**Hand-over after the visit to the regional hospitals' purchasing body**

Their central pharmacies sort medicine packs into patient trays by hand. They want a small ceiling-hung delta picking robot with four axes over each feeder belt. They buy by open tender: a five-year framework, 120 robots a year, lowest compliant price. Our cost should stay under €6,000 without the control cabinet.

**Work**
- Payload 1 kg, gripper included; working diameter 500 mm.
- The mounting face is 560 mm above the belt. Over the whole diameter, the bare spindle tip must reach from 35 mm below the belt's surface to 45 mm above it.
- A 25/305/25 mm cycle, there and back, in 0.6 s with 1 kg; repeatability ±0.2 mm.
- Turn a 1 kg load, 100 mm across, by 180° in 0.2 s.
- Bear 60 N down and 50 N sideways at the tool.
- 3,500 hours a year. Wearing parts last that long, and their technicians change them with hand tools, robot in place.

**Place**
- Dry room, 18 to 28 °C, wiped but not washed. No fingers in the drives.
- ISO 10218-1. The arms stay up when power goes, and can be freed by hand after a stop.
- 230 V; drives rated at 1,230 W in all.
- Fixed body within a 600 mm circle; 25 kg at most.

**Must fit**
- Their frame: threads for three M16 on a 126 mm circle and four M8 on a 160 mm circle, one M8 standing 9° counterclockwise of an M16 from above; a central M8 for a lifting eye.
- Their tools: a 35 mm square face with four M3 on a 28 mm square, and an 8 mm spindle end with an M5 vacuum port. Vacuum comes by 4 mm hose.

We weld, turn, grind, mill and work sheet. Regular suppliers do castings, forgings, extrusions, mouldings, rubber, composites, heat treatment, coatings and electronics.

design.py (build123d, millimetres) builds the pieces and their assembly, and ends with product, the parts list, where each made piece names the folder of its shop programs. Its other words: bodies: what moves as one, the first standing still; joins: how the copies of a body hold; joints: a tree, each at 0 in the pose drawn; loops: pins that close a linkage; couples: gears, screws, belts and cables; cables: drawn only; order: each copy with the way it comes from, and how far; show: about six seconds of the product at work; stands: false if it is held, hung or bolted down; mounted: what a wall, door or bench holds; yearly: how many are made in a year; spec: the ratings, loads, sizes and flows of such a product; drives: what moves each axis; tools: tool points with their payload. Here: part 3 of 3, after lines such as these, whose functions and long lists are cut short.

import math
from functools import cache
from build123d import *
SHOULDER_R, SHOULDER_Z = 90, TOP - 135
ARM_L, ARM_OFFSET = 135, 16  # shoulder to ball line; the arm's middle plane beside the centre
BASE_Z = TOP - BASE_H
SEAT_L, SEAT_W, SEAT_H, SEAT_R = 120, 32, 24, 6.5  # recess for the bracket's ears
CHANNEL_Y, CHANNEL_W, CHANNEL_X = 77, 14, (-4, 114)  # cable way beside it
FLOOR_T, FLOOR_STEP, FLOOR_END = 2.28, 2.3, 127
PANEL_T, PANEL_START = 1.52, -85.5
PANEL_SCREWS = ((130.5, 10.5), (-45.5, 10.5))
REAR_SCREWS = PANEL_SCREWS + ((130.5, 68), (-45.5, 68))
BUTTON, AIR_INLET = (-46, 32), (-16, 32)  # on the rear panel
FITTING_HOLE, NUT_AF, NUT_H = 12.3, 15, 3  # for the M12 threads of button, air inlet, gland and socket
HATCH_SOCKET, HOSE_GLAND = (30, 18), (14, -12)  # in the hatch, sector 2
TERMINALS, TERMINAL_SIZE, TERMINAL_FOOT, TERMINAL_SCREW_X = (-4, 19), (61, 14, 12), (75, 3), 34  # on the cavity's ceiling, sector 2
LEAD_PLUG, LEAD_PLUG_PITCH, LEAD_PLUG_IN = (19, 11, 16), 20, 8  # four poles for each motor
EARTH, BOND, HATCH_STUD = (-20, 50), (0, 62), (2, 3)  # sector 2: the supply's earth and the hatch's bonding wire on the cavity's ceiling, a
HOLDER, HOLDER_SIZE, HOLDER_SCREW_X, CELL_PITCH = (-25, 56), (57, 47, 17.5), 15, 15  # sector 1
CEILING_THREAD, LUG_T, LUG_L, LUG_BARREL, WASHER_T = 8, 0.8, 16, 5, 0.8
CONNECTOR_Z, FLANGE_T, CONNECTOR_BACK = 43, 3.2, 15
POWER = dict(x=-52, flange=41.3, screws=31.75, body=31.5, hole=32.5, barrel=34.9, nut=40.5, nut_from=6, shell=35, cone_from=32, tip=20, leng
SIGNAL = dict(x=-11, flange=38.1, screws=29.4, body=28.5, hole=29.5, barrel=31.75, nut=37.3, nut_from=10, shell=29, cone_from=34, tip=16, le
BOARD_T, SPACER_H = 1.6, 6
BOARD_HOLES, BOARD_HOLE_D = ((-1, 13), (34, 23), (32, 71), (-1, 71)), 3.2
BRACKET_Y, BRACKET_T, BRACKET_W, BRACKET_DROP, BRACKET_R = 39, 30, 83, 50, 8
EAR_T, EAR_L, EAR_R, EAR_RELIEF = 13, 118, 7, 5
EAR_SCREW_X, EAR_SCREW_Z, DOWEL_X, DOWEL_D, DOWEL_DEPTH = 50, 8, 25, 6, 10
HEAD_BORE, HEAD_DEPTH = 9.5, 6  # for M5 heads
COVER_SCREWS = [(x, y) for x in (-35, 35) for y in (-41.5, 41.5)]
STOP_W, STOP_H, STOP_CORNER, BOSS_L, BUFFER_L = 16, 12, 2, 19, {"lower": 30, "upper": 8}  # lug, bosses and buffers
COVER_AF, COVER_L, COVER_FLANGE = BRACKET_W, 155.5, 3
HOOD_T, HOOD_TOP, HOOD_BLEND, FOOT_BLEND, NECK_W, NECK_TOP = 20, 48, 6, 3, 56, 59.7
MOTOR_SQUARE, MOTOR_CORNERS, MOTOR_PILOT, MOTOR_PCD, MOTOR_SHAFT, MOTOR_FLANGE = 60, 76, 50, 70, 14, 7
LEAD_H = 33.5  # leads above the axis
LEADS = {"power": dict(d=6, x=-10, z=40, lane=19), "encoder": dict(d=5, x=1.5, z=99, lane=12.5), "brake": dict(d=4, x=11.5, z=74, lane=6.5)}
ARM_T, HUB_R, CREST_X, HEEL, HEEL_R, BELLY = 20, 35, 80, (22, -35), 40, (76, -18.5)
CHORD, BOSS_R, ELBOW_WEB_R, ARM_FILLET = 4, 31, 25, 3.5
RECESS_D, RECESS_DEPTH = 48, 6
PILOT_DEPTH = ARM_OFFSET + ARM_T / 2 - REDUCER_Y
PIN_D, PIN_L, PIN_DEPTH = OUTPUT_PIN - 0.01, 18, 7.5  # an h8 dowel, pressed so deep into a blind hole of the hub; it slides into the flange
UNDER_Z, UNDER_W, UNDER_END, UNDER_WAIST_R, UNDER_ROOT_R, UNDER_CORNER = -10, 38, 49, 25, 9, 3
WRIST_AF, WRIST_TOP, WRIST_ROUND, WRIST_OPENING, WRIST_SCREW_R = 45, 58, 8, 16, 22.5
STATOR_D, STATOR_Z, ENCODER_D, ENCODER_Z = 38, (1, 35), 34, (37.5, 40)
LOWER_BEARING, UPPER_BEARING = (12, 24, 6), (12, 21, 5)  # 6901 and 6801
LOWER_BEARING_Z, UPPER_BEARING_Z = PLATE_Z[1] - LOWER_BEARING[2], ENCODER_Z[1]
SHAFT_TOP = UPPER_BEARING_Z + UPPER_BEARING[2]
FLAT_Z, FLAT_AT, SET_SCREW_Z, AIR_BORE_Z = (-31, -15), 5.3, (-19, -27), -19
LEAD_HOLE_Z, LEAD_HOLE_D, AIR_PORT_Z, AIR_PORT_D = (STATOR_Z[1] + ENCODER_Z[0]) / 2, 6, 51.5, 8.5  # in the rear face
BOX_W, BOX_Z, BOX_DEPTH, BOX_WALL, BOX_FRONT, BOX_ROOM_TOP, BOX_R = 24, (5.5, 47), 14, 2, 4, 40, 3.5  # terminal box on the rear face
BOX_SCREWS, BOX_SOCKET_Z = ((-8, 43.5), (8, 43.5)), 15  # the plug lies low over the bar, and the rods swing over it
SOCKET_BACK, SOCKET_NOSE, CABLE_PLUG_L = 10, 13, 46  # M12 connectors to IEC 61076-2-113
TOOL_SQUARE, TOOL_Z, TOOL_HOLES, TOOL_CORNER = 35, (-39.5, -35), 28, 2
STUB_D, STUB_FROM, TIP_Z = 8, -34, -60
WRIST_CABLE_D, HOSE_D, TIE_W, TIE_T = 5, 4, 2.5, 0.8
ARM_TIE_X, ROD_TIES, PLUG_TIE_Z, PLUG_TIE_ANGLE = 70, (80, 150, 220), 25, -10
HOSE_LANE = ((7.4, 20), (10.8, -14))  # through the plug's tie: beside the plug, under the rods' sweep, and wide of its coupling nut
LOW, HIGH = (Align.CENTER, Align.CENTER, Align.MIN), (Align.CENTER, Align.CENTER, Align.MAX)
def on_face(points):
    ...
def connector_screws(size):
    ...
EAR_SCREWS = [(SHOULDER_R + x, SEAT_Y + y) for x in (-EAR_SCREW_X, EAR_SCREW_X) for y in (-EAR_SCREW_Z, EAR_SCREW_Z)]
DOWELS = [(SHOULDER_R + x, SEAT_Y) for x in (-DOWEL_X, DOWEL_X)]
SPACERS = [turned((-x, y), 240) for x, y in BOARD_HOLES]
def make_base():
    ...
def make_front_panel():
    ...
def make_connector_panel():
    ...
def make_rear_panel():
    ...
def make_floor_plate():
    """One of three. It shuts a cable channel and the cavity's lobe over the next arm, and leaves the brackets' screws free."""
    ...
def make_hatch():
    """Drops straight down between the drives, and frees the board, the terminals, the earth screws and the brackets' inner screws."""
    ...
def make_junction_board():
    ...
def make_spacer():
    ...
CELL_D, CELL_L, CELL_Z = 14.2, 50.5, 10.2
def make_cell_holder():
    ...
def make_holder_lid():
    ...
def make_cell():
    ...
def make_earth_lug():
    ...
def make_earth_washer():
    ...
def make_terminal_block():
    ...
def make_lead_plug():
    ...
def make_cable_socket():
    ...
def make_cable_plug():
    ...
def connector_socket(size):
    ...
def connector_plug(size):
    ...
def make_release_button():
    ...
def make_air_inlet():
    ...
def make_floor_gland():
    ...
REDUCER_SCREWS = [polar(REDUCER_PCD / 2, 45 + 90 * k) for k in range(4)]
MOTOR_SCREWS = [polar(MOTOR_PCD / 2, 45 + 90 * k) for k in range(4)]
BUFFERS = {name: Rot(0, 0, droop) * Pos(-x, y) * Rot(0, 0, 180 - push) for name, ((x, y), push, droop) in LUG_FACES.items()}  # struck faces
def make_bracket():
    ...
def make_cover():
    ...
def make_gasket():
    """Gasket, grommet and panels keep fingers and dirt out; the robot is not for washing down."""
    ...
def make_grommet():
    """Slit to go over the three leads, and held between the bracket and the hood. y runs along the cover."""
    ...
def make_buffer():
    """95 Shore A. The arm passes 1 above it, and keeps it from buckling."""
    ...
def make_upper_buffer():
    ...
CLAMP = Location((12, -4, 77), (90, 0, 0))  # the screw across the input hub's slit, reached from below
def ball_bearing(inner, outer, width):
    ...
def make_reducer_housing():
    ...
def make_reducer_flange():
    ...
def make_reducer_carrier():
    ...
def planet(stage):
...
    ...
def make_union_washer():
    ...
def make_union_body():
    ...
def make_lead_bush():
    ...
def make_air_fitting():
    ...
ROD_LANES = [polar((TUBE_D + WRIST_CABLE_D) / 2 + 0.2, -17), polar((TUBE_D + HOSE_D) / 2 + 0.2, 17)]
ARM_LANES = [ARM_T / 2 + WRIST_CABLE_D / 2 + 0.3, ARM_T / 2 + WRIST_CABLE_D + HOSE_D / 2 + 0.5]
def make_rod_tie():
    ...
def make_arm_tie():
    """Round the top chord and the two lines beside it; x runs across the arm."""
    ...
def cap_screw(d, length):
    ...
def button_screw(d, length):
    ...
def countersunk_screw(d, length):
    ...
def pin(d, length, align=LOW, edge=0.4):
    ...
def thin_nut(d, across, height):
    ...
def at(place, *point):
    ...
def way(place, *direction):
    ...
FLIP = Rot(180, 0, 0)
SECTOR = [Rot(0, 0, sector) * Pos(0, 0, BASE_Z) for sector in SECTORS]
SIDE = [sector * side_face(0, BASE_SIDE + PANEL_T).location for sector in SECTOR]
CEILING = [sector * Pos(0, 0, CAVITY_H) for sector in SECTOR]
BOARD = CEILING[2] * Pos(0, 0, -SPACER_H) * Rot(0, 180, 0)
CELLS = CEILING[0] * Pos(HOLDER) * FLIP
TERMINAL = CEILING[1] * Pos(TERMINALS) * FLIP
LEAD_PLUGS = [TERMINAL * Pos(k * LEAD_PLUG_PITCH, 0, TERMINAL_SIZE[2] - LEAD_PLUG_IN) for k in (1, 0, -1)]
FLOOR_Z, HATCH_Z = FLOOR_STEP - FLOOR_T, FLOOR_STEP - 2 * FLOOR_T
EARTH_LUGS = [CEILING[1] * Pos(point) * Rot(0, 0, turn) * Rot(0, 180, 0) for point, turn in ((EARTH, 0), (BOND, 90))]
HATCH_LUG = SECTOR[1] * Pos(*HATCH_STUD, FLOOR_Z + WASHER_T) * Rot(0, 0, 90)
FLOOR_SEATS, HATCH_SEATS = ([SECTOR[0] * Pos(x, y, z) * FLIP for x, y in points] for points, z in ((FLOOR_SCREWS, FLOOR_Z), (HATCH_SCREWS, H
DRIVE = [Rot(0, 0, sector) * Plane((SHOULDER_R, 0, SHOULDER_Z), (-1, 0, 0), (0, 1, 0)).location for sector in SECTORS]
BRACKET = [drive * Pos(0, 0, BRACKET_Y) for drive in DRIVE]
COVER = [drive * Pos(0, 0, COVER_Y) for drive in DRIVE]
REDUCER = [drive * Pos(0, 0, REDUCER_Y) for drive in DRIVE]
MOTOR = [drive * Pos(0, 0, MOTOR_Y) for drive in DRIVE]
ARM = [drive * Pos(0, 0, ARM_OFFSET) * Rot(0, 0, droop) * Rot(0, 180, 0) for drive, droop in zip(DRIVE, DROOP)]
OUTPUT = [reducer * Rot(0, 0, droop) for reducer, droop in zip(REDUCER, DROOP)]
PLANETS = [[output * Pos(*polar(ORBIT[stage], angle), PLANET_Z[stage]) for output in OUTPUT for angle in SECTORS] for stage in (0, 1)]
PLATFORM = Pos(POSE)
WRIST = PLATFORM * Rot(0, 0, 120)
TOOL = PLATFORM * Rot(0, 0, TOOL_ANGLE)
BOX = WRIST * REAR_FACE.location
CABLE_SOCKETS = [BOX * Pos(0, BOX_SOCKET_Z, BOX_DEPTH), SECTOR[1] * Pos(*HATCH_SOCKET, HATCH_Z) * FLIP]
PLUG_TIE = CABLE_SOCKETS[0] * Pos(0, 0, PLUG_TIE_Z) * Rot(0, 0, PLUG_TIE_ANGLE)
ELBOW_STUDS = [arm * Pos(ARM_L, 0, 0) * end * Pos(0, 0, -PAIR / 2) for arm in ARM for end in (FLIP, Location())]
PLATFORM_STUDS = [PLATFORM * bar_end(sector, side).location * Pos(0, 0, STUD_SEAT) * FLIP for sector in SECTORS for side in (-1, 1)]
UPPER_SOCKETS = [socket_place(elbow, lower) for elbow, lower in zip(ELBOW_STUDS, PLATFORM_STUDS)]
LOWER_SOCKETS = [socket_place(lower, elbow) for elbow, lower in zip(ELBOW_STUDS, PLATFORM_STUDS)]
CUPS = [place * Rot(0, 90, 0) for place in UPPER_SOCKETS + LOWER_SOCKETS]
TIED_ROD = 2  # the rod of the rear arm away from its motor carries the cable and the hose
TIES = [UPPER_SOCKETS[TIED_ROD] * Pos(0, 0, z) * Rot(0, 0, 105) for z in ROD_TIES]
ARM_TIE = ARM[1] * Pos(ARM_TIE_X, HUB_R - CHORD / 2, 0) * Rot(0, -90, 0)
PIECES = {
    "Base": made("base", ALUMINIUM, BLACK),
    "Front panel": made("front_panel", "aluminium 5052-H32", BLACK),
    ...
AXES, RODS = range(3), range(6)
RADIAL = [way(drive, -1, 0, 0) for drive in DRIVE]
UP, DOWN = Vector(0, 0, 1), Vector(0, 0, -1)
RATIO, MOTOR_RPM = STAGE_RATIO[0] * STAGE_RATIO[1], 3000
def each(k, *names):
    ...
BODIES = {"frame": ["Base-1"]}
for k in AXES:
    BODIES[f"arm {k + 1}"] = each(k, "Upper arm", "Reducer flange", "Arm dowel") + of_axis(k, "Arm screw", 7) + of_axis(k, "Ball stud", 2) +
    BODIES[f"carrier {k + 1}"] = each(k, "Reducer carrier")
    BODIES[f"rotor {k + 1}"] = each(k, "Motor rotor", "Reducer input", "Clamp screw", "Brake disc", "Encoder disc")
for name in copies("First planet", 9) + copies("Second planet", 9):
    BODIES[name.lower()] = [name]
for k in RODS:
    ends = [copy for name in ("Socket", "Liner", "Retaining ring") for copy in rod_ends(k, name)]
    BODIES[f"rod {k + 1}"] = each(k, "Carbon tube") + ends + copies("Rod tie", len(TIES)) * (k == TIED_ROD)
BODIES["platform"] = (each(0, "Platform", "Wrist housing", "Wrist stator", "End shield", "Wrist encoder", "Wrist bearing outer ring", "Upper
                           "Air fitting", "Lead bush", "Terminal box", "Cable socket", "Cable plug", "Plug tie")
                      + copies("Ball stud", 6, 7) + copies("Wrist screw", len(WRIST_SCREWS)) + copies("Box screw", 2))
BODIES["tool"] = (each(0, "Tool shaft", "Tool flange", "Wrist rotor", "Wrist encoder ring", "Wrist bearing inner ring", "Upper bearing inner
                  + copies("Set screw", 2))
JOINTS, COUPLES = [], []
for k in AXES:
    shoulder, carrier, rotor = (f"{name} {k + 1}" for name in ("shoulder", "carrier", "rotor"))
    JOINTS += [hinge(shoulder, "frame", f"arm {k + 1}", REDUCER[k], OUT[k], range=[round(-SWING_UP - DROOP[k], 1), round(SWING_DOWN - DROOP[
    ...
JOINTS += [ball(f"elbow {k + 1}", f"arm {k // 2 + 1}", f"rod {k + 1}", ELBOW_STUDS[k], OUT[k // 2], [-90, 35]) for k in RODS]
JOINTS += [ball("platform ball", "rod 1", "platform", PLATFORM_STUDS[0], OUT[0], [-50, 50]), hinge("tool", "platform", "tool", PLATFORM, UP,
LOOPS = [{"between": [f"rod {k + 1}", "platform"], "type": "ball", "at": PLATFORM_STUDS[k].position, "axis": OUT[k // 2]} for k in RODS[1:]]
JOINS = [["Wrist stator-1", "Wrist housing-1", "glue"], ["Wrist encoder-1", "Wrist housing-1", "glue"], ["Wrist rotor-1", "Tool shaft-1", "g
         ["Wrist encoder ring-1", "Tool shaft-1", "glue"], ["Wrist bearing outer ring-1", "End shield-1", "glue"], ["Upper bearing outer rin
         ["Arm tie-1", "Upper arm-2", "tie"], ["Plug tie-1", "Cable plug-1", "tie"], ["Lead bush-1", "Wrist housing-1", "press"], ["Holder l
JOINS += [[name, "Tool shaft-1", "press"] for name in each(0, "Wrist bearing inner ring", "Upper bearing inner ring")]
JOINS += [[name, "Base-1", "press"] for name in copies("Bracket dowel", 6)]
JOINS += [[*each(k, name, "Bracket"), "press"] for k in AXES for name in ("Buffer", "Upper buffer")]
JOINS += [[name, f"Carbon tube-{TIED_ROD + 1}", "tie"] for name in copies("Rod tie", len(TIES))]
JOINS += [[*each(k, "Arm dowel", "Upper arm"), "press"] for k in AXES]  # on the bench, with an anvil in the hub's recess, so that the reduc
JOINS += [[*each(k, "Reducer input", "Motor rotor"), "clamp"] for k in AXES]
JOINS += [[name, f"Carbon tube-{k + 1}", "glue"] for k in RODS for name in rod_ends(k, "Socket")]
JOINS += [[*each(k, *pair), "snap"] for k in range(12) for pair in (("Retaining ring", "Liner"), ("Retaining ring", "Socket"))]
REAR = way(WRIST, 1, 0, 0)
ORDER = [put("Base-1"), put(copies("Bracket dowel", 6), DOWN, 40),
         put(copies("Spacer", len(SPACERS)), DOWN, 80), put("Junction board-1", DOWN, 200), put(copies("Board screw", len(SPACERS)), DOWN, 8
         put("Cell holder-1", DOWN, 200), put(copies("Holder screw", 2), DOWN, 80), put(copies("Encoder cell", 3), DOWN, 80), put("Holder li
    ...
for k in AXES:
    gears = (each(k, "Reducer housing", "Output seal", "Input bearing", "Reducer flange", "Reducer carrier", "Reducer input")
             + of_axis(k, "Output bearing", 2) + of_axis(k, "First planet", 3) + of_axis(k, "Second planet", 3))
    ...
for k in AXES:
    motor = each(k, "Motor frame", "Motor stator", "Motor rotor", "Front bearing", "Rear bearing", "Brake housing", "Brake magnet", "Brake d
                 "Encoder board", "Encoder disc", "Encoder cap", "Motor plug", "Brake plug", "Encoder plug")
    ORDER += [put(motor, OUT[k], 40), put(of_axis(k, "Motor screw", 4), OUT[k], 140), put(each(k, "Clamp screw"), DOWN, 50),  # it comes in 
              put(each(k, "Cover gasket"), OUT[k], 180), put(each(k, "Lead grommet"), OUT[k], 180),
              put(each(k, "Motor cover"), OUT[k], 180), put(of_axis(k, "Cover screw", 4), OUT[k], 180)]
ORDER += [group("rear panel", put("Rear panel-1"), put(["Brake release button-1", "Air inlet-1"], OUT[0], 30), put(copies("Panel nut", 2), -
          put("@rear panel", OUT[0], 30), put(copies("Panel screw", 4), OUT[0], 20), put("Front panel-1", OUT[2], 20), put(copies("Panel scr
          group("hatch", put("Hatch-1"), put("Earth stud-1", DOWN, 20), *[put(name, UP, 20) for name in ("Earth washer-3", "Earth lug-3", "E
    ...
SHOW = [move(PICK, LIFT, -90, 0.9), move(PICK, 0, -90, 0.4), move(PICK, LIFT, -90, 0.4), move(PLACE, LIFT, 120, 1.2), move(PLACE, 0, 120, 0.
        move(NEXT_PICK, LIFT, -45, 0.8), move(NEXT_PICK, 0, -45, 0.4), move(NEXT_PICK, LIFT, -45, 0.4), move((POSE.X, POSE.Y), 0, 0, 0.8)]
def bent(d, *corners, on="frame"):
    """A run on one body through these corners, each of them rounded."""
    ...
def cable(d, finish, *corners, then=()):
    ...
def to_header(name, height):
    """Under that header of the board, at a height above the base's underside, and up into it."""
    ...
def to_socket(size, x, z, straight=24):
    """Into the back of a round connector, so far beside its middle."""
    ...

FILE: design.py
def from_motor(k, name, turn_x):
    """From a plug on the motor up the cover's neck, and along the channel into the cavity."""
    lead = LEADS[name]
    return (at(MOTOR[k], lead["x"], LEAD_H, lead["z"]), at(DRIVE[k], lead["x"], LEAD_H, CHANNEL_Y),
            at(SECTOR[k], SHOULDER_R - lead["x"], CHANNEL_Y, lead["lane"]), at(SECTOR[k], turn_x, CHANNEL_Y, lead["lane"]))


def lug_end(place, beyond=0):
    return at(place, LUG_L + beyond, 0, LUG_BARREL / 2)


def to_lead_plug(k, height):
    end = at(LEAD_PLUGS[k], 0, 0, LEAD_PLUG[2])
    return Vector(end.X, end.Y, BASE_Z + height), end


def down_the_arm(line):
    """From under the hatch in a loop to the rear arm, round the elbow, down the rod, and in a wide loop outward and back to the wrist."""
    lane, rod = ARM_LANES[line], f"rod {TIED_ROD + 1}"
    return [["frame", at(SECTOR[1], 75, ARM_OFFSET - lane - 5, -100), RADIAL[1]],
            ["arm 2", at(ARM[1], ARM_TIE_X, HUB_R - CHORD / 2, lane), way(ARM[1], 1, 0, 0)],
            ["arm 2", at(ARM[1], ARM_L + 32, -5, lane + 12), way(ARM[1], 0, -1, 0.3)],
            *[[rod, at(tie, *ROD_LANES[line], 0), way(tie, 0, 0, 1)] for tie in TIES],
            ["platform", at(WRIST, *WRIST_LOOP[line]), DOWN]]


def from_wrist(d, z, side):
    """A lead out of the housing and down the terminal box to its socket."""
    drop = WRIST_AF / 2 + BOX_DEPTH / 2 - 1
    corners = ((ENCODER_D / 2 - 1, side, z), (drop, side, z), (drop, side, BOX_SOCKET_Z + 4))
    return {"d": d, "finish": "grey rubber", "through": bent(d, *[at(WRIST, *corner) for corner in corners], on="platform")}


WRIST_LOOP = ((180, -20, 62), (186, -24, 50))  # the bellies of cable and hose: each loop is 230 or more, and its ends are never 200 apart
BOND_FOLD = ((2, 31, 25), (2, 72, 27), (0, 72, 44), (0, 34, 43))  # slack that lets the hatch hang 75 under the base
CABLES = [cable(8, "orange rubber", *to_socket(POWER, 0, 4, 11.5)[::-1], *[at(TERMINAL, -24, -TERMINAL_SIZE[1] / 2 - y, 7) for y in (11.5, 0)])]
CROSSINGS = {"encoder": ((-13, 15), (-12, 7)), "brake": ((21, 27), (-10, 12))}  # where and how high the leads of motors 1 and 2 turn toward the board
for k in AXES:
    CABLES.append(cable(6, "orange rubber", *from_motor(k, "power", -14), *[at(SECTOR[k], -14, 11, 21)] * (k == 2), *to_lead_plug(k, 21)))
    for name, finish, turn_x in (("encoder", "green rubber", -21), ("brake", "grey rubber", -7)):
        across = [at(SECTOR[k], turn_x, y, z) for y, z in CROSSINGS[name][k:k + 1]]
        height = CROSSINGS[name][k][1] if across else LEADS[name]["lane"]
        CABLES.append(cable(LEADS[name]["d"], finish, *from_motor(k, name, turn_x), *across, *to_header(f"{name} {k + 1}", height)))
CABLES += [
    cable(6, "black rubber", *to_socket(SIGNAL, -4, -6)[::-1], *to_header("power", 24)),
    cable(6, "green rubber", *to_socket(SIGNAL, -5, 7)[::-1], *to_header("signal", 16)),
    cable(2.5, "yellow rubber", lug_end(EARTH_LUGS[0]), *to_socket(POWER, -6, 11)),
    cable(2.5, "yellow rubber", lug_end(HATCH_LUG), lug_end(HATCH_LUG, 12), *[at(SECTOR[1], *corner) for corner in BOND_FOLD], lug_end(EARTH_LUGS[1], 12), lug_end(EARTH_LUGS[1])),
    cable(3, "grey rubber", at(SIDE[0], *on_face([BUTTON])[0], -18), at(SECTOR[0], BUTTON[0], 45, BUTTON[1]), at(SECTOR[0], -10, 20, 32), *to_header("button", 32)),
    cable(2.5, "red rubber", at(CELLS, 10, HOLDER_SIZE[1] / 2, 10), at(CELLS, 10, HOLDER_SIZE[1] / 2 + 12, 10), *to_header("cells", 20)),
    cable(WRIST_CABLE_D, "black rubber", *to_header("wrist", 26)[::-1], at(SECTOR[1], 50, -20, 26), at(SECTOR[1], *HATCH_SOCKET, 26), at(CABLE_SOCKETS[1], 0, 0, -SOCKET_BACK)),
    # The wrist cable is a cordset with a plug at each end, and is changed without opening anything.
    {"d": WRIST_CABLE_D, "finish": "black rubber",
     "through": [["frame", at(CABLE_SOCKETS[1], 0, 0, CABLE_PLUG_L), DOWN], *down_the_arm(0), ["platform", at(CABLE_SOCKETS[0], 0, 0, CABLE_PLUG_L), -REAR]]},
    from_wrist(1.8, LEAD_HOLE_Z, -1.2), from_wrist(1.8, LEAD_HOLE_Z, 1.2),  # the stator's and the encoder's
    cable(HOSE_D, "black plastic", at(SIDE[0], *on_face([AIR_INLET])[0], -10), at(SECTOR[0], AIR_INLET[0], 45, AIR_INLET[1]), at(SECTOR[1], *HOSE_GLAND, AIR_INLET[1]),
          at(SECTOR[1], *HOSE_GLAND, -40),
          then=down_the_arm(1) + bent(HOSE_D, *[at(PLUG_TIE, x, 0, z) for x, z in HOSE_LANE], at(WRIST, 43, 0, AIR_PORT_Z), at(WRIST, 20, 0, AIR_PORT_Z), on="platform")),
]

product = {
    "name": "Delta picking robot, four axes, 500 mm", "yearly": 120, "pieces": PIECES, "bodies": BODIES, "joins": JOINS, "joints": JOINTS, "loops": LOOPS, "couples": COUPLES,
    "drives": [{"joint": f"shoulder {k + 1}", "by": each(k, "Motor stator", "Motor rotor"), "rated": 24, "peak": 70, "speed": MOTOR_RPM * 360 / 60 / RATIO, "brake": True} for k in AXES]
    + [{"joint": "tool", "by": ["Wrist stator-1", "Wrist rotor-1"], "rated": 0.5, "peak": 1.5, "speed": 3600, "brake": False}],
    "tools": [{"on": "Tool flange-1", "at": at(PLATFORM, 0, 0, TIP_Z), "payload_kg": 1}],
    "cables": CABLES, "order": ORDER, "show": SHOW, "stands": False, "mounted": ["Base-1"],
    "spec": {"grams": 19000,
             "volts": 230, "watts": 1230, "mates": [["Base-1", "M16"], ["Base-1", "M8"], ["Tool shaft-1", "M5"], ["Tool flange-1", f"holes {TOOL_HOLES}"]],
             "loads": [{"on": "Tool flange-1", "newtons": 60, "way": DOWN}, {"on": "Tool flange-1", "newtons": 50, "way": RADIAL[0]},  # the payload at 5 g, down and sideways
                       {"on": "Ball stud-7", "newtons": 420, "way": UP, "at": PLATFORM_STUDS[0].position}],  # what a rod then pulls at the working cylinder's lower rim
             "flows": [{"of": "air", "bar": 1, "in": at(WRIST, 15, 0, AIR_PORT_Z), "out": at(PLATFORM, 0, 0, TIP_Z + 2), "bore": 2}]},  # vacuum for a suction cup
}

if __name__ == "__main__":
    bracket, cover, gasket, buffer, upper_buffer, arm = make_bracket(), make_cover(), make_gasket(), make_buffer(), make_upper_buffer(), make_upper_arm()
    stud, liner, socket, tube, spacer, cell = make_ball_stud(), make_liner(), make_socket(), make_tube(), make_spacer(), make_cell()
    housing, flange, carrier, hub, seal = make_reducer_housing(), make_reducer_flange(), make_reducer_carrier(), make_reducer_input(), make_output_seal()
    frame, stator, rotor, brake_housing, magnet, disc = make_motor_frame(), make_motor_stator(), make_motor_rotor(), make_brake_housing(), make_brake_magnet(), make_brake_disc()
    encoder, code_disc, cap, tie, floor_plate = make_encoder_board(), make_encoder_disc(), make_encoder_cap(), make_rod_tie(), make_floor_plate()
    retainer, lead_plug, cable_socket, cable_plug = make_retaining_ring(), make_lead_plug(), make_cable_socket(), make_cable_plug()
    output_bearing, input_bearing, front_bearing, rear_bearing = ball_bearing(45, 58, 7), ball_bearing(25, 37, 7), ball_bearing(15, 32, 9), ball_bearing(10, 26, 8)
    planets, plugs = [planet(0), planet(1)], {name: motor_plug(lead) for name, lead in LEADS.items()}
    dowel, arm_dowel, set_screw, nut, holder_screw = pin(DOWEL_D, 20), pin(PIN_D, PIN_L), pin(4, 10, HIGH), thin_nut(12, NUT_AF, NUT_H), countersunk_screw(3, 8)
    grommet, lug, washer = make_grommet(), make_earth_lug(), make_earth_washer()
    plug_at = {name: Pos(lead["x"], MOTOR_SQUARE / 2, lead["z"]) for name, lead in LEADS.items()}
    panel_at = Rot(0, 180, 0)
    assembly = Compound(children=[
        SECTOR[0] * make_base(),  # Base-1
        SIDE[0] * panel_at * make_rear_panel(),  # Rear panel-1
        SIDE[1] * panel_at * make_connector_panel(),  # Connector panel-1
        SIDE[2] * panel_at * make_front_panel(),  # Front panel-1
        *[side * Pos(point) * button_screw(3, 6) for side, points in zip(SIDE, (REAR_SCREWS, PANEL_SCREWS, PANEL_SCREWS)) for point in on_face(points)],  # Panel screw
        *[sector * Pos(0, 0, FLOOR_Z) * floor_plate for sector in SECTOR],  # Floor plate
        *[place * washer for place in FLOOR_SEATS + HATCH_SEATS],  # Floor washer
        *[place * Pos(0, 0, WASHER_T) * button_screw(4, 10) for place in FLOOR_SEATS],  # Floor screw
        SECTOR[0] * Pos(0, 0, HATCH_Z) * make_hatch(),  # Hatch-1
        *[place * Pos(0, 0, WASHER_T) * button_screw(4, 12) for place in HATCH_SEATS],  # Hatch screw
        SECTOR[1] * Pos(*HOSE_GLAND, HATCH_Z) * FLIP * make_floor_gland(),  # Floor gland-1
        SECTOR[1] * Pos(*HOSE_GLAND, FLOOR_Z) * nut,  # Gland nut-1
        *[place * cable_socket for place in CABLE_SOCKETS],  # Cable socket
        *[place * cable_plug for place in CABLE_SOCKETS],  # Cable plug
        SIDE[1] * Pos(-POWER["x"], CONNECTOR_Z) * connector_socket(POWER),  # Power socket-1
        SIDE[1] * Pos(-POWER["x"], CONNECTOR_Z) * connector_plug(POWER),  # Power plug-1
        SIDE[1] * Pos(-SIGNAL["x"], CONNECTOR_Z) * connector_socket(SIGNAL),  # Signal socket-1
        SIDE[1] * Pos(-SIGNAL["x"], CONNECTOR_Z) * connector_plug(SIGNAL),  # Signal plug-1
        *[SIDE[1] * Pos(x, y, FLANGE_T) * button_screw(3, 10) for size in (POWER, SIGNAL) for x, y in on_face(connector_screws(size))],  # Connector screw
        SIDE[0] * Pos(*on_face([BUTTON])) * make_release_button(),  # Brake release button-1
        SIDE[0] * Pos(*on_face([AIR_INLET])) * make_air_inlet(),  # Air inlet-1
        *[place * FLIP * nut for place in [SIDE[0] * Pos(x, y, -PANEL_T) for x, y in on_face([BUTTON, AIR_INLET])] + [CABLE_SOCKETS[1] * Pos(0, 0, -FLOOR_T)]],  # Panel nut

        TERMINAL * make_terminal_block(),  # Terminal block-1
        *[TERMINAL * Pos(x, 0, TERMINAL_FOOT[1]) * cap_screw(3, 10) for x in (-TERMINAL_SCREW_X, TERMINAL_SCREW_X)],  # Terminal screw
        *[place * lead_plug for place in LEAD_PLUGS],  # Lead plug
        *[CEILING[0] * Pos(point) * FLIP * spacer for point in SPACERS],  # Spacer
        BOARD * make_junction_board(),  # Junction board-1
        *[BOARD * Pos(x, y, BOARD_T) * button_screw(3, 6) for x, y in BOARD_HOLES],  # Board screw
        CELLS * make_cell_holder(),  # Cell holder-1
        *[CELLS * Pos(x, 0, 2.5) * holder_screw for x in (-HOLDER_SCREW_X, HOLDER_SCREW_X)],  # Holder screw
        *[CELLS * Pos(-CELL_L / 2, k * CELL_PITCH, CELL_Z) * Rot(0, 90, 0) * cell for k in (-1, 0, 1)],  # Encoder cell
        CELLS * Pos(0, 0, HOLDER_SIZE[2]) * make_holder_lid(),  # Holder lid-1
        *[place * lug for place in EARTH_LUGS + [HATCH_LUG]],  # Earth lug
        *[place * Pos(0, 0, z) * washer for place, z in zip(EARTH_LUGS + [HATCH_LUG] * 2, (LUG_T, LUG_T, -WASHER_T, LUG_T))],  # Earth washer
        *[place * Pos(0, 0, LUG_T + WASHER_T) * cap_screw(4, 8) for place in EARTH_LUGS],  # Earth screw
        SECTOR[1] * Pos(*HATCH_STUD, HATCH_Z) * FLIP * button_screw(4, 10),  # Earth stud-1
        HATCH_LUG * Pos(0, 0, LUG_T + WASHER_T) * Rot(0, 0, 30) * thin_nut(4, 7, 3.2),  # Earth nut-1
        *[place * bracket for place in BRACKET],  # Bracket
        *[sector * Pos(x, y, SEAT_H - DOWEL_DEPTH) * dowel for sector in SECTOR for x, y in DOWELS],  # Bracket dowel
        *[sector * Pos(x, y, SEAT_H - EAR_T) * FLIP * cap_screw(8, 30) for sector in SECTOR for x, y in EAR_SCREWS],  # Bracket screw
        *[place * BUFFERS["lower"] * Pos(0, 0, -STOP_H) * buffer for place in BRACKET],  # Buffer
        *[place * BUFFERS["upper"] * Pos(0, 0, -STOP_H) * upper_buffer for place in BRACKET],  # Upper buffer
        *[place * housing for place in REDUCER],  # Reducer housing
        *[place * Pos(0, 0, 5.2) * seal for place in REDUCER],  # Output seal
        *[place * Pos(0, 0, z) * output_bearing for place in REDUCER for z in (9, 17)],  # Output bearing
        *[place * Pos(0, 0, 58) * input_bearing for place in REDUCER],  # Input bearing
        *[place * flange for place in OUTPUT],  # Reducer flange
        *[place * carrier for place in OUTPUT],  # Reducer carrier
        *[place * planets[0] for place in PLANETS[0]],  # First planet
        *[place * planets[1] for place in PLANETS[1]],  # Second planet
        *[place * hub for place in REDUCER],  # Reducer input
        *[place * CLAMP * cap_screw(4, 12) for place in REDUCER],  # Clamp screw
        *[place * Pos(x, y, HEAD_DEPTH) * FLIP * cap_screw(5, 16) for place in BRACKET for x, y in REDUCER_SCREWS],  # Reducer screw
        *[place * frame for place in MOTOR],  # Motor frame
        *[place * stator for place in MOTOR],  # Motor stator
        *[place * rotor for place in MOTOR],  # Motor rotor
        *[place * Pos(0, 0, 1) * front_bearing for place in MOTOR],  # Front bearing
        *[place * Pos(0, 0, 67) * rear_bearing for place in MOTOR],  # Rear bearing
        *[place * brake_housing for place in MOTOR],  # Brake housing
        *[place * magnet for place in MOTOR],  # Brake magnet
        *[place * disc for place in MOTOR],  # Brake disc
        *[place * encoder for place in MOTOR],  # Encoder board
        *[place * code_disc for place in MOTOR],  # Encoder disc
        *[place * cap for place in MOTOR],  # Encoder cap
        *[place * plug_at["power"] * plugs["power"] for place in MOTOR],  # Motor plug
        *[place * plug_at["brake"] * plugs["brake"] for place in MOTOR],  # Brake plug
        *[place * plug_at["encoder"] * plugs["encoder"] for place in MOTOR],  # Encoder plug
        *[place * Pos(x, y, MOTOR_FLANGE) * cap_screw(4, 16) for place in MOTOR for x, y in MOTOR_SCREWS],  # Motor screw
        *[place * Pos(0, 0, BRACKET_T) * gasket for place in BRACKET],  # Cover gasket
        *[place * Pos(0, NECK_TOP, 0) * Rot(90, 0, 0) * grommet for place in COVER],  # Lead grommet
        *[place * cover for place in COVER],  # Motor cover
        *[place * Pos(x, y, COVER_FLANGE) * button_screw(3, 12) for place in COVER for x, y in COVER_SCREWS],  # Cover screw
        *[place * arm for place in ARM],  # Upper arm
        *[place * Pos(*OUTPUT_POINTS[-1], PILOT_DEPTH - ARM_T / 2 + PIN_DEPTH - PIN_L) * arm_dowel for place in ARM],  # Arm dowel
        *[place * Pos(x, y, ARM_T / 2 - RECESS_DEPTH) * cap_screw(5, 20) for place in ARM for x, y in OUTPUT_POINTS[:-1]],  # Arm screw
        *[place * stud for place in ELBOW_STUDS + PLATFORM_STUDS],  # Ball stud
        *[place * socket for place in UPPER_SOCKETS + LOWER_SOCKETS],  # Socket
        *[place * liner for place in CUPS],  # Liner
        *[place * retainer for place in CUPS],  # Retaining ring
        *[place * tube for place in UPPER_SOCKETS],  # Carbon tube
        *[place * tie for place in TIES],  # Rod tie
        ARM_TIE * make_arm_tie(),  # Arm tie-1
        PLATFORM * make_platform(),  # Platform-1
        WRIST * make_wrist_housing(),  # Wrist housing-1
        *[PLATFORM * Pos(x, y, UNDER_Z) * FLIP * cap_screw(3, 16) for x, y in PLATFORM_SCREWS],  # Wrist screw
        WRIST * make_wrist_stator(),  # Wrist stator-1
        TOOL * make_wrist_rotor(),  # Wrist rotor-1
        WRIST * make_end_shield(),  # End shield-1
        WRIST * make_wrist_encoder(),  # Wrist encoder-1
        TOOL * make_wrist_encoder_ring(),  # Wrist encoder ring-1
        PLATFORM * Pos(0, 0, LOWER_BEARING_Z) * bearing_ring(LOWER_BEARING[1], 16.4, LOWER_BEARING[2]),  # Wrist bearing outer ring-1
        PLATFORM * Pos(0, 0, LOWER_BEARING_Z) * bearing_ring(15.8, LOWER_BEARING[0], LOWER_BEARING[2]),  # Wrist bearing inner ring-1
        PLATFORM * Pos(0, 0, UPPER_BEARING_Z) * bearing_ring(UPPER_BEARING[1], 15.4, UPPER_BEARING[2]),  # Upper bearing outer ring-1
        PLATFORM * Pos(0, 0, UPPER_BEARING_Z) * bearing_ring(14.9, UPPER_BEARING[0], UPPER_BEARING[2]),  # Upper bearing inner ring-1
        TOOL * make_tool_shaft(),  # Tool shaft-1
        TOOL * make_tool_flange(),  # Tool flange-1
        *[TOOL * Pos(FLAT_AT + 10, 0, z) * Rot(0, 90, 0) * set_screw for z in SET_SCREW_Z],  # Set screw
        TOOL * Pos(0, 0, SHAFT_TOP) * make_union_spindle(),  # Union spindle-1
        TOOL * Pos(0, 0, SHAFT_TOP) * make_union_washer(),  # Union washer-1
        WRIST * Pos(0, 0, SHAFT_TOP) * make_union_body(),  # Union body-1
        WRIST * Pos(7, 0, AIR_PORT_Z) * Rot(0, 90, 0) * make_air_fitting(),  # Air fitting-1
        BOX * Pos(0, LEAD_HOLE_Z) * make_lead_bush(),  # Lead bush-1
        BOX * make_terminal_box(),  # Terminal box-1
        *[BOX * Pos(x, y, BOX_DEPTH) * button_screw(3, 20) for x, y in BOX_SCREWS],  # Box screw
        PLUG_TIE * tie,  # Plug tie-1
    ])
